**Background**

A publisher of coding courses for primary schools needs a small round desk robot for its class sets. Children from six years program it over a radio dongle or with command cards. It drives, draws with a felt pen, follows lines, notices obstacles, and turns a paper figure on its top. Up to thirty work in one room, and the publisher's own bench repairs returns. It needs 20,000 sets a year. The maker is a toy and small-appliance firm with moulding, metalwork, printing and assembly, and the usual suppliers of tools, electronics, rubber, springs, turned parts and packaging.

**Goals**

- Drive at 80 mm/s or more, and close a drawn 100 mm square within 3 mm.
- Carry a paper figure of up to 30 g, put on by hand, and turn it without end, one turn in 5 s or less.
- Read colours and lines on the desk, and cross cards and mats 0.5 mm thick.
- Show its state to children on every side of a table.
- Start and stop at a finger's push of 5 N or less.
- Run for 1 hour on a charge.
- Keep its radio link over 5 m.

**Constraints**

- At most 85 mm across, 65 mm high and 150 g, for a child's hand.
- Takes felt pens with a barrel of 10 to 10.3 mm.
- Withstands a hand leaning on the body with 100 N, and 50 N on the turning top.
- Charges from USB-C; the dongle fits a USB-A port, with a plug shell of 12 x 4.5 mm.
- Meets EN 71-1 and EN 62115; the dongle withstands static discharge to IEC 61000-4-2, 8 kV by contact.
- The battery can be changed with common hand tools.
- Used indoors, on dry desks.

**Design reasoning**

**What the drawing task asks of the drive**

The square fixes most of the layout. A pen 20 mm off the turning centre would draw an arc of 20 mm radius at every corner, so the pen stands midway between two driven wheels.

The wheels must also agree. If one runs 2 % faster, 100 mm of travel gives a 2 mm difference, or 2.1° over the 53.6 mm track. Brushed motors would need an encoder on each wheel. Geared steppers count their own steps: at 20 steps a turn and 75:1, a 30.5 mm tyre moves 0.064 mm a step.

At the limits of 150 g and a 30 g figure the weight is 1.77 N. If all of it dragged at a friction of 0.3, that would take 0.53 N. Climbing a 0.5 mm edge adds at most 0.46 N. Each wheel has 11 mN m, so the pair pushes with 2 x 0.011 / 0.01525 = 1.44 N. The motor's torque is an assumption to confirm on samples.

**A pen where the motors want to be**

The pen tube's foot is 13.8 mm across, which leaves 17.6 mm to each wheel. A motor with its gearbox is 19 mm long before its shaft. At 85 mm across it would fit, but the wheel would then hang on the gearbox's plain bush and put a leaning hand's load there.

Both motors ahead of the tube fail too. End to end they take 38 mm, against 28 mm between the gearbox faces. At 85 mm across that grows to about 40 mm, with 2 mm left for two sets of leads.

So one motor lies ahead of the tube and one behind, each 13 mm off the axle line. A 1:1 pair of 26 teeth, module 0.5, drives each wheel. The right drive is the left one turned half round the pen, so both share their parts.

The wheel runs on its own 2.5 mm steel axle, pressed into the frame. With 50 N on one wheel, the axle's bending stress is 50 x 6.6 / 1.53 = 215 MPa. A hand leaning right over one wheel puts all 100 N there and makes it 431 MPa, above the 300 MPa or so at which cold-drawn C10C yields. Before release the axle needs a heat-treated steel or a larger diameter.

**Holding a pen in a moulded tube**

The tube is 36.6 mm long. A draft of 0.6° opens a plain bore by 0.77 mm over that length, and the pen would swing. The bore is therefore narrowest at the top, at 10.5 mm. Four lands drafted the other way narrow to 10.35 mm at the foot.

A 10 mm pen with a 20 mm nose can still shift its tip by 0.45 + 0.95 x 20 / 31.5 = 1.05 mm when the robot reverses. I accept that, because the lands already leave a 10.3 mm pen only 0.05 mm to slide in.

**A top that turns round the pen**

No motor can stand on the pen's axis. A third stepper of the same type stands beside the tube, and its 12-tooth pinion drives a hollow 48-tooth gear that turns on the tube. It gives 44 mN m. Disc and figure need under 1 mN m of friction torque, so the reason for this motor is a single type to buy and stock.

No wire crosses the joint, so the top turns without end. Two snap hooks join the disc to the gear. Four magnets under a flat face hold the figures, behind a welded cap, because a child may prise the disc off.

A push near the rim bends the disc until its skirt lands on the light ring's floor, 0.5 mm below, which spares the hub and hooks. A push in the middle goes through the gear to the ribs on the tube.

**Standing on four points, with a fifth in reserve**

The robot stands on its tyres and two acetal skids behind the axle. The skids leave 40.2 mm between them, so a 22.5 x 32.5 mm card passes through. A front skid touching the desk would lift the tyres off at every mat edge. It rides 1.2 mm up on tyres of nominal size, and only catches a forward tip. The cell lies behind the tube to put weight on the rear skids.

Three line sensors and a colour sensor look down ahead of the pen. Two infrared eyes look forward through separate tunnels for emitter and receiver.

**A lit body that still opens**

Two translucent bands and a top ring show the state from every side. Gluing strips into a single shell would mean glued seams of about 226 mm round the body. Instead, lower shell, wavy band, middle shell, level band and cover stack up, and four 25 mm screws from below clamp them.

The cover's bosses stop 0.4 mm above the main board, so the clamping force goes through the stack. The price is that a leaning hand loads every ring of it. At 1.8 mm high, like the wavy band, the level band would stand only 60 to 75 N by my estimate. It is therefore 3.2 mm high. Its strength grows with the height in shear and with the square of the height in bending, so it stands at least 60 x 3.2 / 1.8 = 107 N. The thicker section takes longer to cool in the mould. The wavy band can stay at 1.8 mm, because the sleeve behind it is at least 7.5 mm high, against 6.4 mm for the level band with its lips.

**Materials and tools for 20,000 sets**

At this volume the plastic pieces are injection moulded, with a general draft of 0.6°.

- Shells, base, frame and clamps are ABS.
- Light guides and eye windows are polycarbonate.
- Wheels, top gear and skids are acetal, for sliding. The pinions are PA6, so that unlike plastics mesh.
- Tyres are moulded silicone, axles are headed from wire, and foam pads and cards are die cut.

The frame joins pen tube, motor cradles, axle blocks and cell pocket in one piece, so the gear centres come from one tool. It needs slides for the axle holes and the eye board's screw holes.

**Power, boards and leads**

A 3.7 V, 700 mAh pouch cell gives 2.33 Wh at 90 % use, against an average draw that the firmware must hold to 1.8 W. Motors, cell, floor board and eye board plug into the underside of a ring-shaped main board, so no wire comes near the top gear. The slack folds into the well above the deck, whose walls keep it off the wheels. The dongle is to carry its own radio, and an array soldered behind its plug clamps static discharge. The boards are drawn without their radios, sensors, lamps, motor drivers and charger, which aren't in the model yet.

**Building and opening it**

Motors, clamps and wheels go onto the frame, and the frame onto the base with its floor board. Cell and top motor follow. The main board is held 18 mm above its posts while the leads are plugged in, then lowered. Eye board, top gear, shell stack and cover come next, and the disc snaps on last.

To change the cell, undo the four long screws and lift off the cover with disc and gear. Then pull the top pinion and remove the top clamp and main board. The cell peels off its tape. It is bench work, and slower than a battery door.

**Check against the brief**

- Speed 80 mm/s: met on the motor's assumed data, about 104 mm/s at 65 rpm.
- Square within 3 mm: to be tested; the pen's play alone can take 1.05 mm.
- Figure of 30 g: the turn is met, at 3.7 s and without end; the magnets' hold is to be tested.
- Colours, lines and obstacles: to be tested.
- Crossing 0.5 mm: met for clearance, with 1.2 mm under the front skid and domed rear skids. With only the rear skids up on the edge, 1.2 - 0.5 x 30.5 / 17.6 = 0.33 mm is left. Tyre wear of about 0.45 mm below the nominal radius brings the front skid down on a level desk, and about 0.12 mm does at such an edge, so tyres must be replaced before that.
- State seen from every side: met by two bands right round the body; brightness to be tested.
- Button 5 N: to be tested; the key takes 2.6 N and I estimate 3 N in all.
- One hour: not shown yet, as it hangs on a limit in firmware that has still to be written. Without it, a new cell lasts 64 minutes at 2.2 W, with little left for ageing. With motors, lamps and buzzer all at full load, 1.15 A x 3.3 V = 3.8 W, the hour would be missed, at about 37 minutes. The firmware therefore has to hold the average draw to 1.8 W (2.33 Wh x 0.8 / 1.8 W = 62 minutes on a cell worn to 80 %), by dimming the lamps, pausing the buzzer and resting idle motors; whether the bands are then still bright enough has to be tested.
- Radio over 5 m: to be tested, with thirty robots in the room.
- Size: met, 73 mm across the switch knob and about 55 mm high at the top's front edge, on stretched tyres.
- Mass 150 g: met on an estimate of 130 g.
- Pens of 10 to 10.3 mm: met at nominal size, 10.35 mm at the narrowest place. That leaves 0.05 mm for moulding errors, so the tubes must be gauged.
- 100 N on the body: missed by the axle, at 431 MPa with the hand over one wheel, so the axle must change first. The rest is to be tested, beginning with the level band. By the sum above it stands 107 N, which leaves only 7 % in hand on an estimate. The release waits until the body has borne 100 N.
- 50 N on the top: to be tested.
- USB-C and USB-A: the USB-A plug is met, with a shell of 12 x 4.5 mm. The USB-C socket is drawn, but charging can be tested only once the charger is designed.
- EN 71-1, EN 62115 and IEC 61000-4-2: to be tested.
- Battery change: to be tested; the steps above need only hand tools, but the pressed-on top pinion must come off and go back unharmed.
- 20,000 a year: the chosen processes suit it, but moulding cycles, cavities and assembly time have to be worked out.

design.py (build123d, millimetres) builds the pieces and their assembly, and ends with product, the parts list, where each made piece names the folder of its shop programs. Its other words: bodies: what moves as one, the first standing still; joins: how the copies of a body hold; joints: a tree, each at 0 in the pose drawn; holds_by: the pair that keeps a setting, or hand, or load; couples: gears, screws, belts and cables; followers: pushed along until they touch; rolls: how it runs on the floor; cables: drawn only; order: each copy with the way it comes from, and how far; show: about six seconds of the product at work; set: formed after fitting; along: threaded on before the wire is fixed; beside: lies by the product; limbs: a latch, tab or flap that bends as part of its piece; yearly: how many are made in a year; spec: the ratings, loads, sizes and flows of such a product; drives: what moves each axis; tools: tool points with their payload. Part 1 of 2:

FILE: design.py
"""Small round coding robot: two stepper wheels, a turning top round a pen hole, a radio dongle and command cards."""
import functools
import math

from build123d import *


# ---- Skin. The robot's mouldings have their origin on the desk under the pen; the face looks along -y.
BODY_R, WAIST_Z, TOP_Z = 36, 25, 54.5
WALL, RIB, DRAFT = 1.5, 1.2, 0.6
SLOPE = math.tan(math.radians(DRAFT))
HEM_Z, HEM_R = 3, 0.8
SHOULDER_Z, SHOULDER_R, CROWN_ANGLE = 53.4, 9.5, 0.8
BAND_Z0, BAND_Z1, BAND_LIP, BAND_PROUD = 37.6, 40.8, 1.6, 0.3  # high enough to bear a leaning hand
WAVE_Z, WAVE_W, WAVE_DIP_Z, WAVE_FOOT_R = 14.2, 1.8, 26.5, 3.5
LOBE_X, LOBE_Z, LOBE_R = 12.2, 16.9, 12
SLEEVE, SLEEVE_Z, STACK_PLAY, LIP_Y = 1.2, 35.5, 0.25, -18  # light sleeve behind the middle shell
LEDGE_R, LEDGE_H = 33.1, 1.3
EYE_X, EYE_Z, EYE_D, EYE_FACE_R = 11.4, 18.3, 11, 34.5
EYE_ANGLE = math.degrees(math.asin(EYE_X / BODY_R))
EYE_RECESS = [(34.2, 11.2, 11.2, 0), (36.3, 14.8, 13, 0.6)]  # distance from the pen axis, width, height, shift outward
EYE_PAD, EYE_FLANGE_D, EYE_FLANGE_T = 33.4, 13.2, 1.1
RING_R0, RING_R1, RING_EDGE, RING_PLAY = 18.9, 21.75, 0.9, 0.1
DISC_R, DISC_BORE_D, SMALL_RING_BORE, SMALL_RING_D, SMALL_RING_T = 18.5, 10.9, 11.8, 16.3, 1.2  # the disc's bore is 0.4 over the pen hole, to turn clear of the pen
PEN_D = 10.5  # for a felt pen of 10 to 10.3
PEN_LAND_D, PEN_LAND_W = 10.35, 2  # lands in the tube guide the barrel wherever its tip cone ends
BUTTON_EDGE = [(0, -28), (3.2, -27.9), (6.1, -27.8), (8.1, -28.3), (9.3, -29.6), (9.7, -31.1), (9.2, -32.5), (7.9, -33.4), (6, -33.9), (3.2, -34.3), (0, -34.5)]
BUTTON_GAP = 0.3
ARROW = [(-2.8, -29.6), (0, -33), (2.8, -29.6)]
SKID_Y, SKID_D, SKID_R = 30.5, 7, 7
# The robot stands on its tyres and two rear skids, wide of the cards. The front skid rides high, so that cards and a mat's edge
# pass without lifting the tyres, which may also lose 0.45 of their radius
REAR_SKIDS, SKID_LIFT = [(23.6, 17.6), (-23.6, 17.6)], 1.2
SKID_STEM_D, SKID_BORE_D, SKID_HEAD_D, SKID_HEAD_H = 3.4, 1.6, 4.6, 0.5
PRESS, GLUE_GAP, SLIP = 0.06, 0.1, 0.2  # interference and plays, on the diameter

# ---- Levels inside
BASE_Z0, BASE_Z1, BASE_R, SKID_BEAM_X, SKID_BEAM_Y = 2.5, 4, 34.1, 22.2, 19.5
SKID_H, SKID_SEAT_Z = BASE_Z0 - SKID_LIFT, BASE_Z1 + SKID_LIFT
FLOOR_BOARD_Z, THIN_BOARD = 5.5, 1
DECK_Z0, DECK_Z1, DECK_X, DECK_FRONT, DECK_BACK, DECK_R = 20, 21.5, 20.2, -24.6, 29.3, 32
BEAM_X, BEAM_Z0, GUARD_X, GUARD_Y, GUARD_Z = (18.9, 20), 14, (18.7, 19.9), 22, 31
MAIN_BOARD_Z, MAIN_BOARD_T, MAIN_BOARD_R = 36, 1.2, 31.5
MAIN_TOP_Z, FLOOR_TOP_Z = MAIN_BOARD_Z + MAIN_BOARD_T, FLOOR_BOARD_Z + THIN_BOARD
DISH_Z0, DISH_Z1, DISH_HOLE_D, EAR_T = 47.3, 48.5, 20.8, 1.5
GUIDE_Z, GUIDE_D = 15, 12.9
TUBE_Z0, TUBE_Z1, TUBE_D, TUBE_FOOT_D = GUIDE_Z + 0.2, 51.8, 12.7, 13.8

# ---- Thread-forming screws of 2 mm and their bosses
SCREW_D, HEAD_D, HEAD_H, PILOT_D, CLEAR_D, BOSS_D, PILOT_DEPTH = 2, 3.8, 1.66, 1.6, 2.3, 4.2, 7.5
SHORT, MEDIUM, LONG, BOARD_HOLE_D = 6, 8, 25, 2.2
COLUMNS = [(s * x, s * y) for x, y in ((18.5, -23), (19.6, 22.1)) for s in (1, -1)]  # one pair clears the pinions, the other the cell
BOSS_GAP = 0.4  # the cover's bosses end short of the main board, so that the long screws always clamp the shells and bands
COLUMN_D, WELL_D, COLUMN_SEAT_Z, SPIGOT_D, SPIGOT_H = 6.3, 4.2, 18.6, 4.2, 0.6
LEGS, LEG_SEAT_Z = [(14, 15.5), (-14, -15.5)], 4.2
BOARD_POSTS = [(17.8, -15.5), (-17.8, 15.5)]
TOP_POSTS = [(-17.8, 9.6), (-17.8, -9.6)]
RING_SCREW_R, RING_SCREW_ANGLES, EAR_D = 25.5, (62, -62, 180), 5.4  # angles from the front
EYE_SCREWS_Z = (16.2, 21.2)

# ---- Drives
GEARBOX_W, GEARBOX_H, GEARBOX_L, CAN_D, CAN_L = 12, 10, 9, 10, 10
SHAFT_D, SHAFT_FLAT, SHAFT_L, SHAFT_ROUND, BUSH_D, BUSH_L = 3, 2.5, 10, 2, 4, 0.7
MODULE, BACKLASH, FACE = 0.5, 0.1, 3.5
WHEEL_TEETH, TOP_PINION_TEETH, TOP_GEAR_TEETH, TOP_SHIFT = 26, 12, 48, 0.3
TRACK, TYRE_D, TYRE_W, TYRE_R, RIM_D, RIDGE_D, RIDGE_W = 53.6, 30, 4.6, 1.9, 26.2, 27.2, 1.4
TYRE_GRIP = 0.6  # the tyre is drawn as moulded; stretched on the rim it grows to 30.5 and lifts the front skid 0.7 more
AXLE_Z = TYRE_D / 2
AXLE_D, AXLE_L, AXLE_HEAD_D, AXLE_HEAD_H, AXLE_KNURL, AXLE_PLAY = 2.5, 16, 4.6, 0.8, 6, 0.2
HUB_D, HUB_IN, HUB_OUT, END_PLAY = 5.3, -6.1, 1.3, (0.1, 0.2)  # along the axle, from the middle of the tyre
AXLE_BLOCK_X, AXLE_HEAD_X = TRACK / 2 + HUB_IN - END_PLAY[0], TRACK / 2 + HUB_OUT + END_PLAY[1]
MOTOR_X, MOTOR_Y, MOTOR_PLAY, LEAD_IN = 14, MODULE * WHEEL_TEETH, 0.2, 0.5
CLAMP_X, CLAMP_SPAN, CLAMP_Z, CLAMP_PILOT_D, CLAMP_PILOT_H = 9.8, 9.1, AXLE_Z - GEARBOX_H / 2, 3.4, 0.5
MOTOR_PAD, MOTOR_PAD_R, MOTOR_PAD_SEAT = (6.4, 10, 1), 1, 0.65  # the foam is squeezed 35 %
TOP_MOTOR_X = -MODULE * (TOP_PINION_TEETH + TOP_GEAR_TEETH) / 2
TOP_MOTOR_Z = DECK_Z1 + CAN_L + GEARBOX_L
THRUST_Z, GEAR_Z1, GEAR_HUB_D, GEAR_HUB_Z, GEAR_PLAY, DISC_HUB_D = 43.1, 46.8, 15.3, 51.9, 0.2, 18.4
CENTRING_Z, WEB_Z, GEAR_RECESS_D = GEAR_Z1 + 2.7, GEAR_Z1 - 1.3, 20.4
HOOK_X, HOOK_T, HOOK_W, BARB, BARB_Z, HOOK_Z = 9.4, 1, 4, 0.5, WEB_Z - 0.2, 44
SKIRT_T, SKIRT_GAP = 1, 0.5
MAGNET_D, MAGNET_H, MAGNET_R, MAGNET_Z, MAGNETS, POCKET_D, MAGNET_CAP_T = 4, 1.5, 13.3, 52, 4, 6, 1
ARM_T, ARM_W, ARM_ROOT_Y, PLUNGER_D = 1.7, 1.8, -15.5, 2.4
ARM_Z = DISH_Z0 - ARM_T
EAR_Z = ARM_Z - EAR_T
BUTTON_FEET, FOOT_D, FOOT_GAP = [(5.2, -32.7), (-5.2, -32.7)], 1.6, 1.2

# ---- Electrics
CELL, CELL_X, CELL_Y, CELL_PLAY = (32, 20, 12), 0.8, 17.8, 0.35  # a 122030 pouch with its protection board folded on the +x end
PAD, PAD_R = (26, 16, 0.5), 2
EYE_BOARD_Y, EYE_BOARD_W, EYE_BOARD_Z0, EYE_BOARD_Z1, EYE_PAIR = -25, 30.6, 12.5, 33.5, 2.2
TUNNEL_W, EMITTER_H, RECEIVER_H = 4.9, 2, 3.2
FLOOR_BOARD_R, FLOOR_BOARD_FRONT, FLOOR_PEGS, PEG_D, FLOOR_HOLE_D = 34, -24.6, [(13, 6), (-13, -6)], 2, 17
LINE_SENSORS, LINE_WINDOW = [(x, -20.3) for x in (8, 0, -8)], (5.6, 6.6)
COLOUR_SENSOR, COLOUR_LAMP, COLOUR_WINDOW = (-1.6, -12.9), (2, -12.9), (8, 5.6)
# Top-entry plugs: pitch, the header's length beyond its end pins, its thickness and height, how far the plug goes in, mated height
JST_SH, JST_PH = (1, 3, 2.9, 4.25, 3, 6.3), (2, 3.9, 4.5, 6, 4.8, 8)
LEAD_D, LEAD_BEND, LEAD_PITCH, CELL_LEAD_D, CELL_LEAD_BEND, SLOT = 0.6, 2, 0.7, 0.9, 3, (3.6, 6.4)
MAIN_SOCKETS = {  # x, y, turn, ways, series; all hang under the board, so that no wire comes near the top gear or the button
    "left": (12.2, -20.6, 0, 4, JST_SH), "right": (13.8, -8.5, 0, 4, JST_SH), "top": (-14.2, -19.4, 90, 4, JST_SH),
    "cell": (14.3, -1.4, 0, 3, JST_PH), "floor": (-7.3, -12.7, 0, 10, JST_SH), "eye": (4.7, -12.7, 180, 6, JST_SH)}
FLOOR_SOCKET = (MAIN_SOCKETS["floor"][0], -20.9)
EYE_SOCKET = (MAIN_SOCKETS["eye"][0], 30)
LEFT_RISER, RIGHT_RISER, TOP_RISER = (-9.6, -MOTOR_Y), (8.6, 5.4), (TOP_MOTOR_X, -5.8)  # where the motors' leads come up through the deck
TROUGH_W, TROUGH_Z = 3.8, 18.5
VENT_X, VENT, VENT_PITCH = 19.8, (18, 1.3), 2.6
KEY_Y, KEY_BODY, KEY_H, KEY_TRAVEL, KEY_GAP = -29.8, (4.2, 3.2, 1.8), 2.5, 0.2, 0.4
USB_C, USB_C_Y, USB_FLAT_Y = (8.94, 6.8, 3.26), 34.9, 35.05  # USB Type-C receptacle shell
SWITCH_BODY, SWITCH_R, SWITCH_ANGLE, KNOB, KNOB_L, SWITCH_TRAVEL = (9, 3.6, 3.5), 34.8, -23, 1.5, 2, 2
SWITCH_NOTCH = 10.6  # the switch stands in its notch, with the knob 1 proud of the skin

# ---- Dongle and cards
DONGLE_L, DONGLE_W, DONGLE_H, DONGLE_NOSE, DONGLE_STEP, CAP_L = 45, 18, 7.5, 1.2, 0.4, 13.5
LABEL, LABEL_X, DONGLE_WALL = (31, 12, 0.15), 23, 1.35
USB_A, USB_A_OUT = (15, 12, 4.5), 12  # USB Type-A plug shell
DONGLE_BOARD, DONGLE_BOARD_Z, DONGLE_PINS = (40, 14.8, 0.8), 2.4, [(12.5, 4.4), (24, -4.4)]
DONGLE_PIN_D, DONGLE_HOLE_D = 1.63, 1.6
STATIC_ARRAY, STATIC_ARRAY_X = (2.8, 2.9, 1.45), 9  # SOT23-6L, measured over its leads
CAP_BITE, CAP_BUMP = 0.1, (1.5, 3, 5, 6.5)  # the bump's foot, crest, crest and foot, from the cap's mouth
DONGLE_AT, CAP_AT = Location((40.3, -34, 0), (0, 0, 55)), Location((27.3, -52, 0), (0, 0, 170))
CARD, CARD_R, CARD_FAN, CARD_STEP = (22.5, 32.5, 0.5), 3, 16, (2, 0.6)
CARDS_AT = (-49, -51)

UP = (Align.CENTER, Align.CENTER, Align.MIN)
DOWN = (Align.CENTER, Align.CENTER, Align.MAX)
FROM_BELOW = Rot(180, 0, 0)
SIDES = [Rot(0, 0, 0), Rot(0, 0, 180)]  # the right drive is the left one, turned about the pen


def upper_r(z):
    """Radius of the skin from the wavy band upward."""
    return BODY_R - (z - WAIST_Z) * SLOPE


def lower_r(z):
    """Radius of the skin below the wavy band."""
    return BODY_R + (z - WAIST_Z) * SLOPE


def from_front(r, angle):
    return r * math.sin(math.radians(angle)), -r * math.cos(math.radians(angle))


EYE_RIB_Y = -MOTOR_Y - CAN_D / 2 - 0.6
EYE_BOARD_AT = Plane.XZ.offset(-EYE_BOARD_Y).location
EYE_SCREW_PLACES = [EYE_BOARD_AT * Pos(0, z) for z in EYE_SCREWS_Z]
RING_SCREWS = [from_front(RING_SCREW_R, a) for a in RING_SCREW_ANGLES]
CLAMP_SCREWS = [(s * CLAMP_X, s * (k * CLAMP_SPAN - MOTOR_Y)) for s in (1, -1) for k in (1, -1)]


def profile(*points, rounds=()):
    """A half section (radius, z) to revolve; rounds: (corner, radius)."""
    with BuildSketch(Plane.XZ) as half:
        with BuildLine():
            Polyline(*points, close=True)
        make_face()
        for corner, radius in rounds:
            fillet(half.vertices().sort_by_distance((*points[corner], 0))[0], radius)
    return half.sketch


def turned(*points, rounds=()):
    with BuildPart() as body:
        revolve(profile(*points, rounds=rounds), Axis.Z)
    return body.part


def post(d, root, tip):
    """A drafted round post or core pin, d across at its tip."""
    return turned((0, root), (d / 2 + abs(tip - root) * SLOPE, root), (d / 2, tip), (0, tip))


def rib(x0, x1, y0, y1, root, tip, slope=SLOPE):
    """A drafted block or pocket that has these sides at its tip."""
    grow = 2 * abs(tip - root) * slope
    with BuildPart() as body:
        for z, more in ((root, grow), (tip, 0)):
            with BuildSketch(Plane.XY.offset(z)), Locations(((x0 + x1) / 2, (y0 + y1) / 2)):
                Rectangle(x1 - x0 + more, y1 - y0 + more)
        loft(ruled=True)
    return body.part


def pilot(mouth, end, through=False):
    """A screw's pilot hole with its lead-in; a through one is cored out wider from the far side."""
    way, r = math.copysign(1, end - mouth), PILOT_D / 2 + 0.03
    step = mouth + way * PILOT_DEPTH
    tip = r - 1.2 * SLOPE * (PILOT_DEPTH if through else abs(end - mouth))
    far = [(tip, step), (CLEAR_D / 2, step), (CLEAR_D / 2 + 1.2 * abs(end - step) * SLOPE, end)] if through else [(tip, end)]
    return turned((0, mouth), (r + 0.3, mouth), (r, mouth + way * 0.3), *far, (0, end))


def teeth(count, shift=0.0, z=0.0):
    """Outline of an involute spur gear of 20 degrees, with a tooth on +x."""
    pressure, pitch_r = math.radians(20), MODULE * count / 2
    base_r, tip_r, root_r = pitch_r * math.cos(pressure), pitch_r + MODULE * (1 + shift), pitch_r - MODULE * (1.25 - shift)
    involute = lambda a: math.tan(a) - a
    thick = MODULE * (math.pi / 2 + 2 * shift * math.tan(pressure)) - BACKLASH / 2
    half = lambda r: thick / (2 * pitch_r) + involute(pressure) - involute(math.acos(min(base_r / r, 1)))
    at = lambda r, a: (r * math.cos(a), r * math.sin(a))
    flank = [root_r, pitch_r, tip_r]
    with BuildSketch(Plane.XY.offset(z)) as outline:
        with BuildLine():
            for k in range(count):
                a, step = 2 * math.pi * k / count, 2 * math.pi / count
                rise, fall = [at(r, a - half(r)) for r in flank], [at(r, a + half(r)) for r in flank[::-1]]
                ThreePointArc(*rise)
                Line(rise[-1], fall[0])
                ThreePointArc(*fall)
                Line(fall[-1], at(root_r, a + step - half(root_r)))
        make_face()
    return outline.sketch


def d_section(less=0.0, z=0.0):
    """The motor shaft's section, with its flat on +y."""
    with BuildSketch(Plane.XY.offset(z)) as outline:
        Circle((SHAFT_D - less) / 2)
        with Locations((0, SHAFT_FLAT - (SHAFT_D + less) / 2)):
            Rectangle(SHAFT_D, SHAFT_D, align=(Align.CENTER, Align.MIN), mode=Mode.SUBTRACT)
    return outline.sketch


# ======== Skin ========
@functools.cache
def under_wave(shift, reach=60):
    """All that lies under the wavy line, moved out by shift: level at the back, two arches over the eyes."""
    rise = WAVE_DIP_Z - LOBE_Z
    dip_r = (LOBE_X**2 + rise**2 - LOBE_R**2) / (2 * (LOBE_R - rise))
    lobe, dip = Vector(LOBE_X, LOBE_Z), Vector(0, WAVE_DIP_Z + dip_r)
    foot = Vector(LOBE_X + math.sqrt((LOBE_R + WAVE_FOOT_R) ** 2 - (WAVE_Z + WAVE_FOOT_R - LOBE_Z) ** 2), WAVE_Z + WAVE_FOOT_R)
    inner, outer = (lobe + (c - lobe).normalized() * (LOBE_R + shift) for c in (dip, foot))
    left = lambda p: Vector(-p.X, p.Y)
    level = Vector(foot.X, WAVE_Z + shift)
    with BuildPart() as body:
        with BuildSketch(Plane.XZ):
            with BuildLine():
                ThreePointArc(left(inner), (0, WAVE_DIP_Z + shift), inner)
                for side, way in ((lambda p: p, 1), (left, -1)):
                    ThreePointArc(side(inner), side(lobe + Vector(0, LOBE_R + shift)), side(outer))
                    RadiusArc(side(outer), side(level), -way * (WAVE_FOOT_R - shift))
                Line(left(level), level)
            make_face()
        extrude(amount=reach)
        with Locations((0, 0, level.Y)):
            Box(2 * reach, 2 * reach, reach, align=DOWN)
    return body.part


@functools.cache
def dome(inset):
    """The cover's outer body, or the room inset under it."""
    r, z = upper_r(SHOULDER_Z) - inset, SHOULDER_Z - inset
    crown = z + r * math.tan(math.radians(CROWN_ANGLE))
    return turned((0, BAND_Z1), (upper_r(BAND_Z1) - inset, BAND_Z1), (r, z), (0, crown), rounds=[(2, SHOULDER_R - inset)])


def button_prism(inset, z0):
    """The button's oval, drawn in by inset and carried up through the shoulder."""
    wide, mid, deep = max(x for x, _ in BUTTON_EDGE), (BUTTON_EDGE[0][1] + BUTTON_EDGE[-1][1]) / 2, (BUTTON_EDGE[0][1] - BUTTON_EDGE[-1][1]) / 2
    edge = BUTTON_EDGE + [(-x, y) for x, y in BUTTON_EDGE[-2:0:-1]]
    with BuildPart() as body:
        for z in (z0, TOP_Z):
            less = inset + (z - DISH_Z1) * SLOPE * 1.5
            with BuildSketch(Plane.XY.offset(z)):
                with BuildLine():
                    Spline(*[(x * (1 - less / wide), mid + (y - mid) * (1 - less / deep)) for x, y in edge], periodic=True)
                make_face()
        loft(ruled=True)
    return body.part


def arrow_prism(grow):
    with BuildPart() as body:
        with BuildSketch(Plane.XY.offset(ARM_Z)) as arrow:
            Polygon(*ARROW, align=None)
            fillet(arrow.vertices(), 0.4)
            if grow:
                offset(amount=grow)
        extrude(amount=TOP_Z - ARM_Z, taper=DRAFT)
    return body.part


def eye_plane(distance, side=1):
    """A plane square to the radius through an eye, with its origin on the window's axis."""
    s, c = math.sin(math.radians(EYE_ANGLE)), math.cos(math.radians(EYE_ANGLE))
    return Plane((side * EYE_X, -(distance - EYE_X * s) / c, EYE_Z), x_dir=(c, side * s, 0), z_dir=(side * s, -c, 0))


def eye_oval(distance, width, height, shift=0, side=1):
    with BuildSketch(eye_plane(distance, side)) as oval, Locations((side * shift, 0)):
        Ellipse(width / 2 / math.cos(math.radians(EYE_ANGLE)), height / 2)
    return oval.sketch


def eye_opening(side):
    """Bore and conical recess of one eye, running straight forward."""
    with BuildPart() as body:
        loft([eye_oval(*row, side) for row in EYE_RECESS], ruled=True)
        extrude(eye_oval(EYE_PAD - 1, EYE_D, EYE_D, side=side), amount=2.5, dir=(0, -1, 0))
    return body.part


def lower_room(z0):
    """The room in the lower shell, from z0 upward."""
    z1 = LOBE_Z + LOBE_R + WAVE_W
    return turned((0, z0), (lower_r(z0) - WALL, z0), (lower_r(z1) - WALL, z1), (0, z1))


def rear_ports(play, z0, z1s):
    """The charging socket's and the switch knob's ways through the hem."""
    with BuildPart() as body:
        add(rib(-USB_C[0] / 2 - play, USB_C[0] / 2 + play, BASE_R - 1, BODY_R + 1, z0, z1s[0]))
        with Locations(Rot(0, 0, SWITCH_ANGLE)):
            half = SWITCH_NOTCH / 2 + play
            add(rib(-half, half, BASE_R - 1, BODY_R + 1, z0, z1s[1]))
    return body.part


@functools.cache
def make_lower_shell():
    top = LOBE_Z + LOBE_R
    with BuildPart() as shell:
        revolve(profile((LEDGE_R, BASE_Z1), (BASE_R + 0.15, BASE_Z1), (BASE_R + 0.3, HEM_Z), (lower_r(HEM_Z), HEM_Z), (lower_r(top), top),
                        (lower_r(top) - WALL, top), (lower_r(BASE_Z1 + LEDGE_H) - WALL, BASE_Z1 + LEDGE_H), (LEDGE_R + 0.3, BASE_Z1 + LEDGE_H),
                        rounds=[(3, HEM_R)]), Axis.Z)
        # The ledge that stands on the base leaves room for the floor board's tail
        with BuildPart(mode=Mode.SUBTRACT):
            add(lower_room(BASE_Z1))
            add(rib(-9, 20, 20, 40, top, BASE_Z1), mode=Mode.INTERSECT)
        # Flat seats for the eye windows
        with BuildPart():
            for side in (1, -1):
                with Locations(Rot(0, 0, side * EYE_ANGLE)):
                    add(rib(-10, 10, -BODY_R, -EYE_PAD - (top - EYE_Z + EYE_D / 3) * SLOPE, BASE_Z1, top))
            add(post(2 * BODY_R - WALL, BASE_Z1, top), mode=Mode.INTERSECT)
        for side in (1, -1):
            add(eye_opening(side), mode=Mode.SUBTRACT)
        add(under_wave(-WAVE_W / 2), mode=Mode.INTERSECT)
        # Notches for the charging socket and the switch, and a flat for the USB plug's boot
        add(rear_ports(0.3, HEM_Z - 1, (FLOOR_TOP_Z + USB_C[2] + 0.3, FLOOR_TOP_Z + SWITCH_BODY[2])), mode=Mode.SUBTRACT)
        add(rib(-8, 8, USB_FLAT_Y, BODY_R + 1, HEM_Z - 1, FLOOR_TOP_Z + USB_C[2] / 2 + 3.5), mode=Mode.SUBTRACT)
    return shell.part


@functools.cache
def make_wavy_band():
    """Milky rim that follows the wave. The lamps under the main board shine on its back, and on the sleeve that spreads their light."""
    low = WAVE_Z - WAVE_W / 2
    outer = lambda z: upper_r(z) - WALL - STACK_PLAY
    inner = lambda z: outer(z) - SLEEVE
    lip_r, lip_z = lower_r(low) - WALL - STACK_PLAY, low - WALL
    with BuildPart() as band:
        revolve(profile((inner(HEM_Z), HEM_Z), (upper_r(HEM_Z), HEM_Z), (upper_r(SLEEVE_Z), SLEEVE_Z), (inner(SLEEVE_Z), SLEEVE_Z)), Axis.Z)
        add(under_wave(WAVE_W / 2), mode=Mode.INTERSECT)
        revolve(profile((inner(HEM_Z), HEM_Z), (outer(HEM_Z), HEM_Z), (outer(SLEEVE_Z - 0.3), SLEEVE_Z - 0.3), (outer(SLEEVE_Z) - 0.3, SLEEVE_Z),
                        (inner(SLEEVE_Z), SLEEVE_Z)), Axis.Z)
        add(under_wave(-WAVE_W / 2), mode=Mode.SUBTRACT)
        # A lip along the level stretch centres it in the lower shell
        with BuildPart():
            revolve(profile((inner(lip_z), lip_z), (lip_r - 0.3, lip_z), (lip_r, lip_z + 0.3), (lip_r, low), (inner(low), low)), Axis.Z)
            add(rib(-BODY_R, BODY_R, LIP_Y, BODY_R, low, lip_z), mode=Mode.INTERSECT)
    return band.part


@functools.cache
def make_middle_shell():
    with BuildPart() as shell:
        revolve(profile((upper_r(HEM_Z) - WALL, HEM_Z), (upper_r(HEM_Z), HEM_Z), (upper_r(BAND_Z0), BAND_Z0), (upper_r(BAND_Z0) - WALL, BAND_Z0)), Axis.Z)
        add(under_wave(WAVE_W / 2), mode=Mode.SUBTRACT)
    return shell.part


@functools.cache
def make_level_band():
    """Light guide whose two lips centre the middle shell and the cover."""
    z0, z1 = BAND_Z0 - BAND_LIP, BAND_Z1 + BAND_LIP
    lip = upper_r(z1) - WALL - STACK_PLAY
    with BuildPart() as band:
        revolve(profile((lip - SLEEVE + 0.1, z0), (lip - 0.3, z0), (lip, z0 + 0.3), (lip, BAND_Z0), (upper_r(BAND_Z0) + BAND_PROUD, BAND_Z0),
                        (upper_r(BAND_Z1) + BAND_PROUD, BAND_Z1), (lip, BAND_Z1), (lip, z1 - 0.3), (lip - 0.3, z1), (lip - SLEEVE, z1),
                        rounds=[(5, BAND_PROUD)]), Axis.Z)
    return band.part


@functools.cache
def make_cover():
    foot = MAIN_TOP_Z + BOSS_GAP
    with BuildPart() as cover:
        add(dome(0))
        add(dome(WALL), mode=Mode.SUBTRACT)
        # Bosses for the four long screws, tied to the wall, and three for the large ring
        with BuildPart():
            with Locations(*COLUMNS):
                add(post(BOSS_D, TOP_Z, foot))
            for x, y in COLUMNS:
                with Locations(Rot(0, 0, math.degrees(math.atan2(y, x)))):
                    add(rib(math.hypot(x, y), BODY_R, -0.45, 0.45, TOP_Z, BAND_Z1 + BAND_LIP + 0.5))
            with Locations(*RING_SCREWS):
                add(post(BOSS_D, TOP_Z, DISH_Z0))
            add(dome(WALL / 2) + post(2 * DECK_R + 1, BAND_Z1, MAIN_TOP_Z), mode=Mode.INTERSECT)
        with Locations(*COLUMNS):
            add(pilot(foot, SHOULDER_Z - 1.5 * WALL), mode=Mode.SUBTRACT)
        with Locations(*RING_SCREWS):
            add(pilot(DISH_Z0, EAR_Z + MEDIUM + 0.55), mode=Mode.SUBTRACT)
        add(post(2 * (RING_R1 + RING_PLAY), DISH_Z1 + 2, TOP_Z + 1), mode=Mode.SUBTRACT)
        add(button_prism(0, BAND_Z1 - 1), mode=Mode.SUBTRACT)
    return cover.part


def ear_steps():
    """Room for the button's screw eyes, between the ring's two front ears and the cover's bosses."""
    step = rib(-EAR_D, EAR_D, -RING_SCREW_R - EAR_D, EAR_D / 2 + 0.1 - RING_SCREW_R, DISH_Z0, ARM_Z)
    return [Rot(0, 0, angle) * step for angle in RING_SCREW_ANGLES[:2]]


@functools.cache
def make_large_ring():
    """Light ring round the disc; its floor keeps the top gear down, and takes a push on the disc."""
    lean = (TOP_Z - DISH_Z0) * SLOPE
    with BuildPart() as ring:
        revolve(profile((DISH_HOLE_D / 2, DISH_Z0), (RING_R1 + lean, DISH_Z0), (RING_R1, TOP_Z), (RING_R0, TOP_Z),
                        (RING_R0 - lean, DISH_Z1), (DISH_HOLE_D / 2, DISH_Z1), rounds=[(2, RING_EDGE), (4, 0.5)]), Axis.Z)
        # Three ears and room for the top motor's shaft
        with BuildSketch(Plane.XY.offset(DISH_Z0)):
            for angle in RING_SCREW_ANGLES:
                with Locations(Rot(0, 0, angle) * Pos(0, 2 - RING_SCREW_R)):
                    SlotCenterToCenter(4, EAR_D, rotation=90)
        extrude(amount=EAR_Z - DISH_Z0, taper=DRAFT)
        add(ear_steps(), mode=Mode.SUBTRACT)
        with Locations(*RING_SCREWS):
            add(post(CLEAR_D, EAR_Z, DISH_Z0), mode=Mode.SUBTRACT)
        with Locations((TOP_MOTOR_X, 0, DISH_Z0)):
            Cylinder(SHAFT_D / 2 + 0.6, DISH_Z1 - DISH_Z0, align=UP, mode=Mode.SUBTRACT)
    return ring.part


@functools.cache
def make_top_disc():
    under, seat, ceiling, skirt_z = TOP_Z - WALL, TOP_Z - SMALL_RING_T, GEAR_HUB_Z + GEAR_PLAY, DISH_Z1 + SKIRT_GAP
    bore, collar, places = (GEAR_HUB_D + SLIP) / 2, SMALL_RING_BORE / 2, PolarLocations(MAGNET_R, MAGNETS, 45)
    with BuildPart() as disc:
        revolve(profile((DISC_BORE_D / 2, ceiling), (bore - 0.1, ceiling), (bore, CENTRING_Z + 0.3), (bore, GEAR_Z1 + 0.3), (bore + 0.3, GEAR_Z1),
                        (DISC_HUB_D / 2 - 0.12, GEAR_Z1), (DISC_HUB_D / 2, under), (DISC_R, under), (DISC_R, TOP_Z), (SMALL_RING_D / 2, TOP_Z),
                        (SMALL_RING_D / 2, seat), (collar + 0.3, seat), (collar, TOP_Z - 0.3), (DISC_BORE_D / 2, TOP_Z - 0.3), rounds=[(8, 0.3), (13, 0.25)]), Axis.Z)
        # Under a finger the skirt lands on the large ring's floor, and takes the push off the hub and the hooks
        with BuildPart():
            lean = (under - skirt_z) * SLOPE
            revolve(profile((DISC_R - SKIRT_T - 0.1, under), (DISC_R - SKIRT_T - 0.1 + lean, skirt_z), (DISC_R - lean, skirt_z), (DISC_R, under)), Axis.Z)
            add(rib(-RING_R1, RING_R1, -HOOK_W / 2 - 1, HOOK_W / 2 + 1, GEAR_Z1, under), mode=Mode.SUBTRACT)
        # Two hooks key the disc to the gear and catch under its web
        with BuildPart(mode=Mode.PRIVATE) as hook:
            add(rib(HOOK_X - HOOK_T, HOOK_X, -HOOK_W / 2, HOOK_W / 2, under, HOOK_Z))
            barb = profile((HOOK_X, HOOK_Z), (HOOK_X + BARB, BARB_Z - 0.3), (HOOK_X + BARB, BARB_Z), (HOOK_X - 0.2, BARB_Z), (HOOK_X - 0.2, HOOK_Z))
            extrude(barb, amount=HOOK_W / 2, both=True)
        with Locations(*SIDES):
            add(rib(collar, HOOK_X + 1, -HOOK_W / 2 - 1, HOOK_W / 2 + 1, GEAR_Z1, ceiling), mode=Mode.SUBTRACT)
            add(hook.part)
        # Pockets for the magnets that hold paper figures
        with Locations((0, 0, MAGNET_Z)), Locations(*places.locations):
            Cylinder(POCKET_D / 2, MAGNET_H, align=UP)
            Cylinder((MAGNET_D + GLUE_GAP) / 2, MAGNET_H, align=UP, mode=Mode.SUBTRACT)
    return disc.part


@functools.cache
def make_magnet_cap():
    """Centred by the disc's skirt and welded onto its pockets, it shuts the magnets in for good"""
    r0, r1 = MAGNET_R - POCKET_D / 2, DISC_R - SKIRT_T - SLIP
    with BuildPart() as cap:
        revolve(profile((r0, 0), (r1, 0), (r1, MAGNET_CAP_T - 0.3), (r1 - 0.3, MAGNET_CAP_T), (r0, MAGNET_CAP_T)), Axis.Z)
    return cap.part


@functools.cache
def make_small_ring():
    """Tinted, and darker than the lit bands: no lamp lies behind it."""
    r0, r1 = SMALL_RING_BORE / 2, SMALL_RING_D / 2 - RING_PLAY
    with BuildPart() as ring:
        revolve(profile((r0 + 0.35, 0), (r1 - 0.3, 0), (r1, 0.3), (r1, SMALL_RING_T), (r0 - 0.05, SMALL_RING_T)), Axis.Z)
    return ring.part


@functools.cache
def make_button():
    with BuildPart() as button:
        add(button_prism(BUTTON_GAP, ARM_Z))
        add(dome(0), mode=Mode.INTERSECT)
        # Cored out on both sides of the light pipe
        with BuildPart(mode=Mode.SUBTRACT):
            add(button_prism(BUTTON_GAP + 1.1, ARM_Z))
            add(dome(WALL), mode=Mode.INTERSECT)
            add(rib(-3.5, 3.5, -BODY_R, 0, TOP_Z, ARM_Z), mode=Mode.SUBTRACT)
        # Two feet land on the level band after the click, and take a hard push off the arms
        with BuildPart():
            with Locations(*BUTTON_FEET):
                add(post(FOOT_D, TOP_Z, BAND_Z1 + BAND_LIP + FOOT_GAP))
            add(dome(WALL / 2), mode=Mode.INTERSECT)
        # Two spring arms with screw eyes, nearly level with the cap's front edge, which thus goes down and not forward
        with BuildSketch(Plane.XY.offset(ARM_Z)):
            with BuildLine(mode=Mode.PRIVATE) as path:
                ThreePointArc(RING_SCREWS[1], (0, -RING_SCREW_R), RING_SCREWS[0])
            SlotArc(path.edge(), ARM_W)
            with Locations((0, -RING_SCREW_R - 1)):
                RectangleRounded(9, 5, 0.8)
            with Locations(*RING_SCREWS[:2]):
                Circle(EAR_D / 2 - 0.3)
                Circle(CLEAR_D / 2, mode=Mode.SUBTRACT)
        extrude(amount=ARM_T)
        add(arrow_prism(0), mode=Mode.SUBTRACT)
    return button.part


@functools.cache
def make_button_lens():
    """Light pipe that brings the status lamp up to the arrow, and the finger's push straight down to the key."""
    with BuildPart() as lens:
        add(arrow_prism(-GLUE_GAP / 2))
        add(dome(0), mode=Mode.INTERSECT)
        with Locations((0, sum(y for _, y in ARROW) / 3, ARM_Z)):
            Box(6, 4.6, RIB, align=DOWN)  # flange
        with Locations((0, KEY_Y)):
            add(post(PLUNGER_D, ARM_Z - RIB, MAIN_TOP_Z + KEY_H + KEY_GAP))
    return lens.part


@functools.cache
def make_eye_window():
    with BuildPart() as window:
        extrude(eye_oval(EYE_PAD, EYE_D - GLUE_GAP, EYE_D - GLUE_GAP), amount=2, dir=(0, -1, 0))
        Cylinder(EYE_FACE_R, TOP_Z, align=UP, mode=Mode.INTERSECT)
        extrude(eye_oval(EYE_PAD, EYE_FLANGE_D, EYE_FLANGE_D), amount=EYE_FLANGE_T, dir=(0, 1, 0))  # flange
    return window.part


@functools.cache
def make_skid(staked=True):
    """Its hollow stem is rolled over hot inside the base"""
    sag = SKID_R - math.sqrt(SKID_R**2 - (SKID_D / 2) ** 2)
    r, bore, head = SKID_STEM_D / 2, SKID_BORE_D / 2, SKID_HEAD_D / 2
    top = BASE_Z1 + SKID_HEAD_H * (1 if staked else (head**2 - bore**2) / (r**2 - bore**2))
    end = [(r, BASE_Z1), (head, BASE_Z1), (head, top)] if staked else [(r, top)]
    with BuildPart() as skid:
        with BuildSketch(Plane.XZ):
            with BuildLine():
                RadiusArc((0, 0), (SKID_D / 2, sag), -SKID_R)
                Polyline((SKID_D / 2, sag), (SKID_D / 2, SKID_H), (r, SKID_H), *end, (bore, top), (bore, SKID_H), (0, SKID_H), (0, 0))
            make_face()
        revolve(axis=Axis.Z)
    return skid.part


# ======== Chassis ========
def sensor_windows(more=0.0, z=0.0):
    with BuildSketch(Plane.XY.offset(z)) as windows:
        with Locations(*LINE_SENSORS):
            RectangleRounded(LINE_WINDOW[0] + 2 * more, LINE_WINDOW[1] + 2 * more, 0.6)
        with Locations((0, COLOUR_SENSOR[1])):
            RectangleRounded(COLOUR_WINDOW[0] + 2 * more, COLOUR_WINDOW[1] + 2 * more, 0.6)
    return windows.sketch


@functools.cache
def make_base():
    with BuildPart() as base:
        revolve(profile((0, BASE_Z0), (BASE_R - 0.5, BASE_Z0), (BASE_R, HEM_Z), (BASE_R, BASE_Z1), (0, BASE_Z1)), Axis.Z)
        # Thicker at the front and the sides, where the skids' load runs to the columns and round the wheels
        with BuildSketch(Plane.XY.offset(BASE_Z1)):
            Circle(LEDGE_R - 0.2)
            with Locations((0, -SKID_BEAM_Y)):
                Rectangle(2 * SKID_BEAM_X, 2 * BASE_R, align=(Align.CENTER, Align.MIN), mode=Mode.SUBTRACT)
            with Locations(*REAR_SKIDS):
                Circle(SKID_D / 2 + WALL)
                Circle(SKID_HEAD_D / 2 + 0.4, mode=Mode.SUBTRACT)
            Circle(LEDGE_R - 0.2, mode=Mode.INTERSECT)
        extrude(amount=SKID_SEAT_Z - BASE_Z1)
        # Tabs clock the lower shell in its two notches, and carry the floor board's tail
        with BuildPart():
            add(rear_ports(0.15, HEM_Z, (FLOOR_BOARD_Z, FLOOR_BOARD_Z)))
            add(post(2 * USB_FLAT_Y - 0.2, HEM_Z, FLOOR_BOARD_Z), mode=Mode.INTERSECT)
        # Columns with pilots for the frame; the long screws' heads lie deep in them
        with Locations(*COLUMNS):
            add(post(COLUMN_D, BASE_Z1, DECK_Z0))
            add(turned((0, DECK_Z0), (SPIGOT_D / 2, DECK_Z0), (SPIGOT_D / 2, DECK_Z0 + 0.2), (SPIGOT_D / 2 - 0.3, DECK_Z0 + SPIGOT_H - 0.1), (0, DECK_Z0 + SPIGOT_H - 0.1)))
            add(post(WELL_D, BASE_Z0, COLUMN_SEAT_Z), mode=Mode.SUBTRACT)
            add(post(CLEAR_D, COLUMN_SEAT_Z, DECK_Z1), mode=Mode.SUBTRACT)
        # Seats and pegs of the floor board; the walls round the sensor windows are its light baffle
        with Locations(*LEGS):
            add(post(COLUMN_D + 0.3, BASE_Z1, FLOOR_BOARD_Z))
            add(post(WELL_D + 0.2, BASE_Z0, LEG_SEAT_Z), mode=Mode.SUBTRACT)
            add(post(CLEAR_D, LEG_SEAT_Z, FLOOR_TOP_Z), mode=Mode.SUBTRACT)
        with Locations(*FLOOR_PEGS):
            add(turned((0, BASE_Z1), (1.6, BASE_Z1), (1.6, FLOOR_BOARD_Z), (PEG_D / 2, FLOOR_BOARD_Z), (PEG_D / 2, FLOOR_TOP_Z + 0.3),
                       (PEG_D / 2 - 0.3, FLOOR_TOP_Z + 0.7), (0, FLOOR_TOP_Z + 0.7)))
        extrude(sensor_windows(1.3, BASE_Z1), amount=FLOOR_BOARD_Z - BASE_Z1)
        extrude(sensor_windows(0, BASE_Z0), amount=FLOOR_BOARD_Z - BASE_Z0, mode=Mode.SUBTRACT)
        # The pen's lower guide is narrowest at its top, where it holds the barrel just above the tip cone
        add(post(GUIDE_D, BASE_Z1, GUIDE_Z))
        add(turned((0, BASE_Z0), (PEN_D / 2 + (GUIDE_Z - BASE_Z0) * SLOPE, BASE_Z0), (PEN_D / 2, GUIDE_Z - 0.4), (PEN_D / 2 + 0.4, GUIDE_Z), (0, GUIDE_Z)),
            mode=Mode.SUBTRACT)
        # Skid seats; the rear ones stand out from the underside by as much as the front skid rides high
        with Locations(*[(*p, SKID_H) for p in REAR_SKIDS]):
            Cylinder(SKID_D / 2, SKID_LIFT, align=UP)
        with Locations((0, -SKID_Y), *REAR_SKIDS):
            Cylinder((SKID_STEM_D + SLIP) / 2, SKID_SEAT_Z, align=UP, mode=Mode.SUBTRACT)
        # Wheel slots, and vents for the motors' heat and the buzzer's sound
        with BuildSketch(Plane.XY.offset(BASE_Z0)):
            with Locations((TRACK / 2, 0), (-TRACK / 2, 0)):
                SlotOverall(2 * math.sqrt((AXLE_Z + 1) ** 2 - (AXLE_Z - SKID_SEAT_Z) ** 2), TYRE_W + 2, rotation=90)
            with Locations((VENT_X, 0), (-VENT_X, 0)), GridLocations(VENT_PITCH, 0, 2, 1):
                SlotOverall(*VENT, rotation=90)
        extrude(amount=SKID_SEAT_Z - BASE_Z0, mode=Mode.SUBTRACT)
    return base.part


def drive_seat():
    """Cradle of the left gearbox and the block for its wheel's axle, hanging from the deck. The motor's can hangs free."""
    x0, y0, y1 = MOTOR_X - GEARBOX_L - MOTOR_PLAY, -MOTOR_Y - (GEARBOX_W + MOTOR_PLAY) / 2, -MOTOR_Y + (GEARBOX_W + MOTOR_PLAY) / 2
    can, grow, block, block_x = CAN_D / 2 + MOTOR_PLAY, 0.12, AXLE_D / 2 + RIB, AXLE_HEAD_X - AXLE_L - 1.7
    with BuildPart() as seat:
        add(rib(x0 - RIB, MOTOR_X + RIB, y0 - RIB, y1 + RIB, DECK_Z0, CLAMP_Z))
        add(rib(0, x0, y1 - 0.5, y1 + 1, DECK_Z0, TUBE_Z0))
        with Locations(*CLAMP_SCREWS[:2]):
            add(post(BOSS_D, DECK_Z0, CLAMP_Z))
            add(post(CLAMP_PILOT_D, CLAMP_Z, CLAMP_Z - CLAMP_PILOT_H + 0.1))
        for z, more in ((CLAMP_Z, LEAD_IN), (CLAMP_Z + LEAD_IN, (DECK_Z0 - CLAMP_Z) * SLOPE), (DECK_Z0, 0)):
            with BuildSketch(Plane.XY.offset(z)), Locations(((x0 + MOTOR_X) / 2, -MOTOR_Y)):
                Rectangle(MOTOR_X - x0 + 2 * more, y1 - y0 + 2 * more)
        loft(ruled=True, mode=Mode.SUBTRACT)
        add(rib(x0 - 2 * RIB, x0 + 1, -MOTOR_Y - can, -MOTOR_Y + can, CLAMP_Z - 1, DECK_Z0), mode=Mode.SUBTRACT)
        add(rib(MOTOR_X - 1, MOTOR_X + 3, -MOTOR_Y - BUSH_D / 2 - grow, -MOTOR_Y + BUSH_D / 2 + grow, CLAMP_Z - 1, AXLE_Z + BUSH_D / 2 + grow), mode=Mode.SUBTRACT)
        add(rib(block_x, AXLE_BLOCK_X - 0.08, -block, block, DECK_Z0, AXLE_Z - block))
        add(rib(PEN_D / 2, block_x + 1, -RIB / 2, RIB / 2, DECK_Z0, TUBE_Z0))  # takes the wheel's load to the pen tube
        add(rib(*BEAM_X, 3.5 - MOTOR_Y, 18, DECK_Z0, BEAM_Z0))
    return seat.part


def axle_hole(mouth=AXLE_BLOCK_X + 0.1):
    r = (AXLE_D - PRESS / 2) / 2  # the axle's knurl does the holding
    hole = turned((0, AXLE_HEAD_X - AXLE_L), (r, AXLE_HEAD_X - AXLE_L), (r, AXLE_BLOCK_X - 0.4), (r + 0.3, AXLE_BLOCK_X - 0.1), (r + 0.3, mouth), (0, mouth))
    return Plane.YZ.shift_origin((0, 0, AXLE_Z)) * hole


def lead_trough():
    """Open way for the top motor's wires, from under its tail out through the cup's wall."""
    return rib(TOP_MOTOR_X - TROUGH_W / 2, TOP_MOTOR_X + TROUGH_W / 2, TOP_RISER[1] - 1, TROUGH_W / 2, DECK_Z1 + 3, TROUGH_Z)


def pen_cross():
    """The two strips across the pen tube in which its lands lie."""
    with BuildPart() as cross, PolarLocations(0, 2, angular_range=180):
        add(rib(-TUBE_D / 2, TUBE_D / 2, -PEN_LAND_W / 2, PEN_LAND_W / 2, TUBE_Z1, TUBE_Z0))
    return cross.part


@functools.cache
def make_frame():
    foot, cell_end, cell_back = TUBE_FOOT_D / 2, CELL_X + CELL[0] / 2 + CELL_PLAY, CELL_Y + CELL[1] / 2 + CELL_PLAY
    with BuildPart() as frame:
        add(rib(-DECK_X, DECK_X, DECK_FRONT, DECK_BACK + 0.2, DECK_Z0, DECK_Z1))
        add(post(2 * DECK_R, DECK_Z0, DECK_Z1), mode=Mode.INTERSECT)
        with Locations(*COLUMNS):
            add(post(COLUMN_D, DECK_Z0, DECK_Z1))
        # Ways for the leads and their plugs
        with BuildSketch(Plane.XY.offset(DECK_Z0)):
            with Locations(*[(x + 0.3, y + dy) for (x, y), dy in ((LEFT_RISER, 0), (RIGHT_RISER, 0.6))]):
                RectangleRounded(*SLOT, 1)
            with Locations((FLOOR_SOCKET[0] - 1, FLOOR_SOCKET[1] - 2)):
                RectangleRounded(12, 7, 1)
        extrude(amount=DECK_Z1 - DECK_Z0, taper=-DRAFT, mode=Mode.SUBTRACT)
        with Locations(*SIDES):
            add(drive_seat())
        # Pen tube, narrowest at its top; the top gear turns on its upper end and rests on four thrust ribs
        add(post(TUBE_D, DECK_Z1, TUBE_Z1))
        add(turned((0, TUBE_Z0), (foot, TUBE_Z0), (foot + (DECK_Z0 - TUBE_Z0) * SLOPE, DECK_Z0), (0, DECK_Z0)))
        with PolarLocations(0, 4, 45):
            add(rib(PEN_D / 2, GEAR_HUB_D / 2 + 0.15, -RIB / 2, RIB / 2, DECK_Z1, THRUST_Z))
        add(turned((0, TUBE_Z0), (foot - 1.05, TUBE_Z0), (PEN_D / 2, TUBE_Z1 - 0.3), (PEN_D / 2 + 0.15, TUBE_Z1), (0, TUBE_Z1)), mode=Mode.SUBTRACT)
        # Four lands are drafted the other way, and hold the pen's size at the tube's foot as the bore does at its top
        with BuildPart():
            add(pen_cross())
            add(post(TUBE_D - 0.5, TUBE_Z0, TUBE_Z1 - 1), mode=Mode.INTERSECT)
        with BuildPart(mode=Mode.SUBTRACT):
            add(pen_cross())
            add(post(PEN_LAND_D, TUBE_Z1, TUBE_Z0), mode=Mode.INTERSECT)
        # Cup for the top motor's can, and the cell's pocket
        with Locations((TOP_MOTOR_X, 0)):
            add(post(CAN_D + 2 * RIB + 0.1, DECK_Z1, DECK_Z1 + 2.5))
            add(turned((0, DECK_Z1), (CAN_D / 2 + 0.05, DECK_Z1), (CAN_D / 2 + 0.05, DECK_Z1 + 2.2), (CAN_D / 2 + 0.35, DECK_Z1 + 2.5), (0, DECK_Z1 + 2.5)), mode=Mode.SUBTRACT)
        add(rib(-BODY_R, 1 - DECK_X, -6, 6, DECK_Z1 + 3, DECK_Z1), mode=Mode.SUBTRACT)
        add(lead_trough(), mode=Mode.SUBTRACT)
        add(rib(-10, 10, cell_back, DECK_BACK, DECK_Z1, DECK_Z1 + 1.4))
        add(rib(cell_end, GUARD_X[1] - 0.3, 12, 12 + RIB, DECK_Z1, DECK_Z1 + 4))
        # Walls along the deck's edges take the wheels' load to the columns, and keep the leads off the wheels; one is broken at the top motor
        for side, y0, y1 in ((SIDES[0], -GUARD_Y, GUARD_Y), (SIDES[1], -GUARD_Y, -CAN_D / 2 - 0.2), (SIDES[1], CAN_D / 2 + 0.2, GUARD_Y)):
            add(side * rib(*GUARD_X, y0, y1, DECK_Z1, GUARD_Z))
        # Rib that carries the eye board
        for back, tip in ((EYE_RIB_Y - 0.07, EYE_SCREWS_Z[0] - 2.2), (EYE_RIB_Y + RIB, EYE_SCREWS_Z[1] + 2.2)):
            lean = abs(tip - DECK_Z0) * SLOPE
            add(rib(lean - BOSS_D / 2, BOSS_D / 2 - lean, EYE_BOARD_Y + lean, back, DECK_Z0, tip))
        with Locations(*EYE_SCREW_PLACES):
            add(pilot(0, EYE_BOARD_Y - EYE_RIB_Y - 0.3), mode=Mode.SUBTRACT)
        # Posts and legs
        with Locations(*COLUMNS):
            add(post(BOSS_D + 0.4, DECK_Z1, MAIN_BOARD_Z))
            add(post(CLEAR_D, DECK_Z0, MAIN_BOARD_Z), mode=Mode.SUBTRACT)
            add(post(SPIGOT_D + 0.1, DECK_Z0, DECK_Z0 + SPIGOT_H), mode=Mode.SUBTRACT)
        for places, root, tip, far in ((BOARD_POSTS, DECK_Z1, MAIN_BOARD_Z, DECK_Z0), (TOP_POSTS, DECK_Z1, TOP_MOTOR_Z, DECK_Z0), (LEGS, DECK_Z0, FLOOR_TOP_Z, DECK_Z1)):
            with Locations(*places):
                add(post(BOSS_D, root, tip))
                add(pilot(tip, far, through=True), mode=Mode.SUBTRACT)
        with Locations(*CLAMP_SCREWS):
            add(pilot(CLAMP_Z - CLAMP_PILOT_H, DECK_Z0 - 2), mode=Mode.SUBTRACT)
        with Locations(*SIDES):
            add(axle_hole(), mode=Mode.SUBTRACT)
    return frame.part

@functools.cache
def make_motor_clamp():
    ears = [(0, CLAMP_SPAN), (0, -CLAMP_SPAN)]
    with BuildPart() as clamp:
        with BuildSketch():
            SlotCenterToCenter(2 * CLAMP_SPAN, EAR_D, rotation=90)
            RectangleRounded(GEARBOX_L, GEARBOX_W + 2 * RIB, 1)
            with Locations(*ears):
                Circle(CLEAR_D / 2, mode=Mode.SUBTRACT)
        extrude(amount=-WALL)
        with Locations(*ears):
            Cylinder(CLAMP_PILOT_D / 2 + 0.05, CLAMP_PILOT_H, align=DOWN, mode=Mode.SUBTRACT)
        # Seat of the foam that presses the gearbox into its cradle
        for more, depth, mode in ((2.2, WALL + 0.4, Mode.ADD), (0.2, MOTOR_PAD_SEAT, Mode.SUBTRACT)):
            with BuildSketch():
                RectangleRounded(MOTOR_PAD[0] + more, MOTOR_PAD[1] + more, MOTOR_PAD_R)
            extrude(amount=-depth, mode=mode)
    return clamp.part


@functools.cache
def make_top_clamp():
    """Caps the top gearbox and takes its place from two posts."""
    ears = [(x - TOP_MOTOR_X, y) for x, y in TOP_POSTS]
    with BuildPart() as clamp:
        with BuildSketch(Plane.XY.offset(-WALL)):
            RectangleRounded(GEARBOX_H + 2 * RIB, GEARBOX_W + 2 * RIB, RIB)
            with Locations((ears[0][0], 0)):
                SlotCenterToCenter(2 * ears[0][1], BOSS_D + 2 * RIB, rotation=90)
            Circle(BUSH_D / 2 + 0.05, mode=Mode.SUBTRACT)
            with Locations(*ears):
                Circle(CLEAR_D / 2, mode=Mode.SUBTRACT)
        extrude(amount=2 * WALL)
        Box(GEARBOX_H + 0.1, GEARBOX_W + 0.1, WALL, align=DOWN, mode=Mode.SUBTRACT)
        with Locations(*ears):
            Cylinder(BOSS_D / 2 + 0.07, WALL, align=DOWN, mode=Mode.SUBTRACT)
    return clamp.part


@functools.cache
def make_eye_baffle():
    """Two pairs of tunnels that back up the windows. The emitter's is so low that what the window reflects lands on the wall between them."""
    face = EYE_BOARD_Y - THIN_BOARD
    with BuildPart() as baffle:
        with BuildSketch(Plane.XZ.offset(-face)), Locations((0, EYE_Z)):
            RectangleRounded(2 * EYE_X + 7.4, 10.4, 1)
        extrude(amount=RIB)
        for side in (1, -1):
            with BuildPart():
                with BuildSketch(Plane.XZ.offset(-face)), Locations((side * EYE_X, EYE_Z)):
                    RectangleRounded(7.2, 10.2, 1)
                extrude(amount=7, taper=DRAFT)
                split(bisect_by=eye_plane(EYE_PAD - EYE_FLANGE_T - 0.2, side), keep=Keep.BOTTOM)
            for z, height in ((EYE_Z - EYE_PAIR, RECEIVER_H), (EYE_Z + EYE_PAIR, EMITTER_H)):
                with BuildSketch(Plane.XZ.offset(-face)), Locations((side * EYE_X, z)):
                    RectangleRounded(TUNNEL_W, height, 0.5)
                extrude(amount=7, taper=-DRAFT, mode=Mode.SUBTRACT)
        with BuildSketch(Plane.XZ.offset(-face)), Locations(*[(0, z) for z in EYE_SCREWS_Z]):
            Circle(CLEAR_D / 2)
        extrude(amount=RIB, mode=Mode.SUBTRACT)
    return baffle.part


# ======== Drives ========
@functools.cache
def make_wheel():
    """Wheel and its gear in one; z runs outward along the axle."""
    w, rim, hub, bore = TYRE_W / 2, RIM_D / 2, HUB_D / 2, (AXLE_D + AXLE_PLAY) / 2
    web, gear_z = -w + WALL, -w - FACE
    with BuildPart() as wheel:
        revolve(profile((bore, -w), (rim - 0.3, -w), (rim, -w + 0.3), (rim, -RIDGE_W / 2), (RIDGE_D / 2, -RIDGE_W / 2), (RIDGE_D / 2, RIDGE_W / 2),
                        (rim, RIDGE_W / 2), (rim, w - 0.3), (rim - 0.3, w), (rim - RIB, w), (rim - RIB - 0.1, web), (hub + 0.05, web), (hub, HUB_OUT),
                        (bore + 0.3, HUB_OUT), (bore, HUB_OUT - 0.3)), Axis.Z)
        extrude(teeth(WHEEL_TEETH, z=gear_z), amount=FACE)
        add(post(8.8, gear_z, -w), mode=Mode.SUBTRACT)
        add(post(HUB_D, -w, HUB_IN))
        with PolarLocations(0, 6):
            add(rib(hub - 0.3, rim - 0.8, -0.45, 0.45, web, HUB_OUT - 0.5))
        Cylinder(bore, 2 * -HUB_IN, mode=Mode.SUBTRACT)
    return wheel.part


@functools.cache
def make_tyre():
    w, rim, ridge = TYRE_W / 2, (RIM_D - TYRE_GRIP) / 2, (RIDGE_D - TYRE_GRIP) / 2
    with BuildPart() as tyre:
        revolve(profile((rim, -w), (TYRE_D / 2, -w), (TYRE_D / 2, w), (rim, w), (rim, RIDGE_W / 2), (ridge, RIDGE_W / 2), (ridge, -RIDGE_W / 2),
                        (rim, -RIDGE_W / 2), rounds=[(1, TYRE_R), (2, TYRE_R)]), Axis.Z)
    return tyre.part


@functools.cache
def make_axle():
    r, head = AXLE_D / 2, AXLE_HEAD_D / 2
    with BuildPart() as axle:
        revolve(profile((0, -AXLE_L), (r - 0.3, -AXLE_L), (r, 0.3 - AXLE_L), (r, 0), (head, 0), (head, AXLE_HEAD_H), (0, AXLE_HEAD_H), rounds=[(5, 0.3)]), Axis.Z)
    return axle.part


PINION_Z1 = TRACK / 2 - TYRE_W / 2 - 0.4 - MOTOR_X


def shaft_lead_in():
    return turned((0, SHAFT_ROUND), (SHAFT_D / 2 + 0.2, SHAFT_ROUND), (SHAFT_D / 2 - 0.6, SHAFT_ROUND + 0.5), (0, SHAFT_ROUND + 0.5))


@functools.cache
def make_wheel_pinion():
    """z runs along the motor's shaft, from the gearbox's face."""
    with BuildPart() as pinion:
        extrude(teeth(WHEEL_TEETH, z=PINION_Z1 - FACE), amount=FACE)
        add(post(9.2, PINION_Z1 - FACE, PINION_Z1 - WALL), mode=Mode.SUBTRACT)
        add(post(SHAFT_D + 2.6, PINION_Z1 - WALL, SHAFT_ROUND))
        extrude(d_section(PRESS), amount=PINION_Z1, mode=Mode.SUBTRACT)
        add(shaft_lead_in(), mode=Mode.SUBTRACT)
    return pinion.part


@functools.cache
def make_top_pinion():
    top = GEAR_Z1 - TOP_MOTOR_Z
    with BuildPart() as pinion:
        extrude(teeth(TOP_PINION_TEETH, TOP_SHIFT, SHAFT_ROUND), amount=top - SHAFT_ROUND)
        extrude(d_section(PRESS), amount=top, mode=Mode.SUBTRACT)
        add(shaft_lead_in(), mode=Mode.SUBTRACT)
    return pinion.part


@functools.cache
def make_top_gear():
    hub, low = GEAR_HUB_D / 2, GEAR_Z1 - FACE
    bore = lambda z: (TUBE_D + GEAR_PLAY) / 2 + (TUBE_Z1 - z) * SLOPE
    with BuildPart() as gear:
        extrude(teeth(TOP_GEAR_TEETH, -TOP_SHIFT, low), amount=FACE)
        add(post(GEAR_RECESS_D, low, WEB_Z), mode=Mode.SUBTRACT)
        with Locations(*SIDES):  # windows for the disc's hooks
            add(rib(HOOK_X - HOOK_T - BARB, HOOK_X + 0.08, -(HOOK_W + SLIP) / 2, (HOOK_W + SLIP) / 2, GEAR_Z1, WEB_Z), mode=Mode.SUBTRACT)
        add(post(GEAR_HUB_D + 0.3, GEAR_Z1, THRUST_Z))
        revolve(profile((0, GEAR_Z1), (hub, GEAR_Z1), (hub, CENTRING_Z), (hub - 0.25, GEAR_HUB_Z), (0, GEAR_HUB_Z)), Axis.Z)
        revolve(profile((0, THRUST_Z), (bore(THRUST_Z) + 0.3, THRUST_Z), (bore(THRUST_Z + 0.3), THRUST_Z + 0.3), (bore(GEAR_HUB_Z), GEAR_HUB_Z), (0, GEAR_HUB_Z)),
                Axis.Z, mode=Mode.SUBTRACT)
    return gear.part


def make_motor_case():
    """Geared stepper; the shaft leaves the face z = 0 along +z."""
    with BuildPart() as case:
        with BuildSketch():
            RectangleRounded(GEARBOX_W, GEARBOX_H, 0.6)
        extrude(amount=-GEARBOX_L)
        with Locations((0, 0, -GEARBOX_L)):
            Cylinder(CAN_D / 2 - 0.01, CAN_L, align=DOWN)
        Cylinder(BUSH_D / 2, BUSH_L, align=UP)
        with Locations((0, 0, BUSH_L)):
            Cylinder(SHAFT_D / 2 + 0.02, 5 + BUSH_L, align=DOWN, mode=Mode.SUBTRACT)
    return case.part


def make_motor_shaft():
    with BuildPart() as shaft:
        with Locations((0, 0, SHAFT_ROUND)):
            Cylinder(SHAFT_D / 2, 5 + SHAFT_ROUND, align=DOWN)
        extrude(d_section(), amount=SHAFT_L)
        chamfer(shaft.faces().sort_by(Axis.Z)[-1].edges(), 0.3)
    return shaft.part


# ======== Boards and electrics ========
def socket_place(name):
    x, y, turn, *_ = MAIN_SOCKETS[name]
    return Location((x, y, MAIN_BOARD_Z), (0, 0, turn)) * FROM_BELOW


@functools.cache
def main_outline():
    with BuildSketch() as board:
        Circle(MAIN_BOARD_R)
        with Locations(*COLUMNS):
            Circle(3.1)
        Circle(GEAR_HUB_D / 2 + 0.6, mode=Mode.SUBTRACT)
        with Locations((TOP_MOTOR_X + 1, 0)):
            RectangleRounded(GEARBOX_H + 4, GEARBOX_W + 1.4, 0.8, mode=Mode.SUBTRACT)
        with Locations((TOP_POSTS[0][0], 0)):
            SlotCenterToCenter(2 * TOP_POSTS[0][1], BOSS_D + 1.4, rotation=90, mode=Mode.SUBTRACT)
        with Locations((0, KEY_Y)):  # a tongue carries the key out under the button
            RectangleRounded(8, 5.2, 1)
    return board.sketch


def board_blank(outline, thickness, holes):
    with BuildPart() as board:
        extrude(outline, amount=thickness)
        for places, d in holes:
            with Locations(*places):
                Cylinder(d / 2, thickness, align=UP, mode=Mode.SUBTRACT)
    return board.part
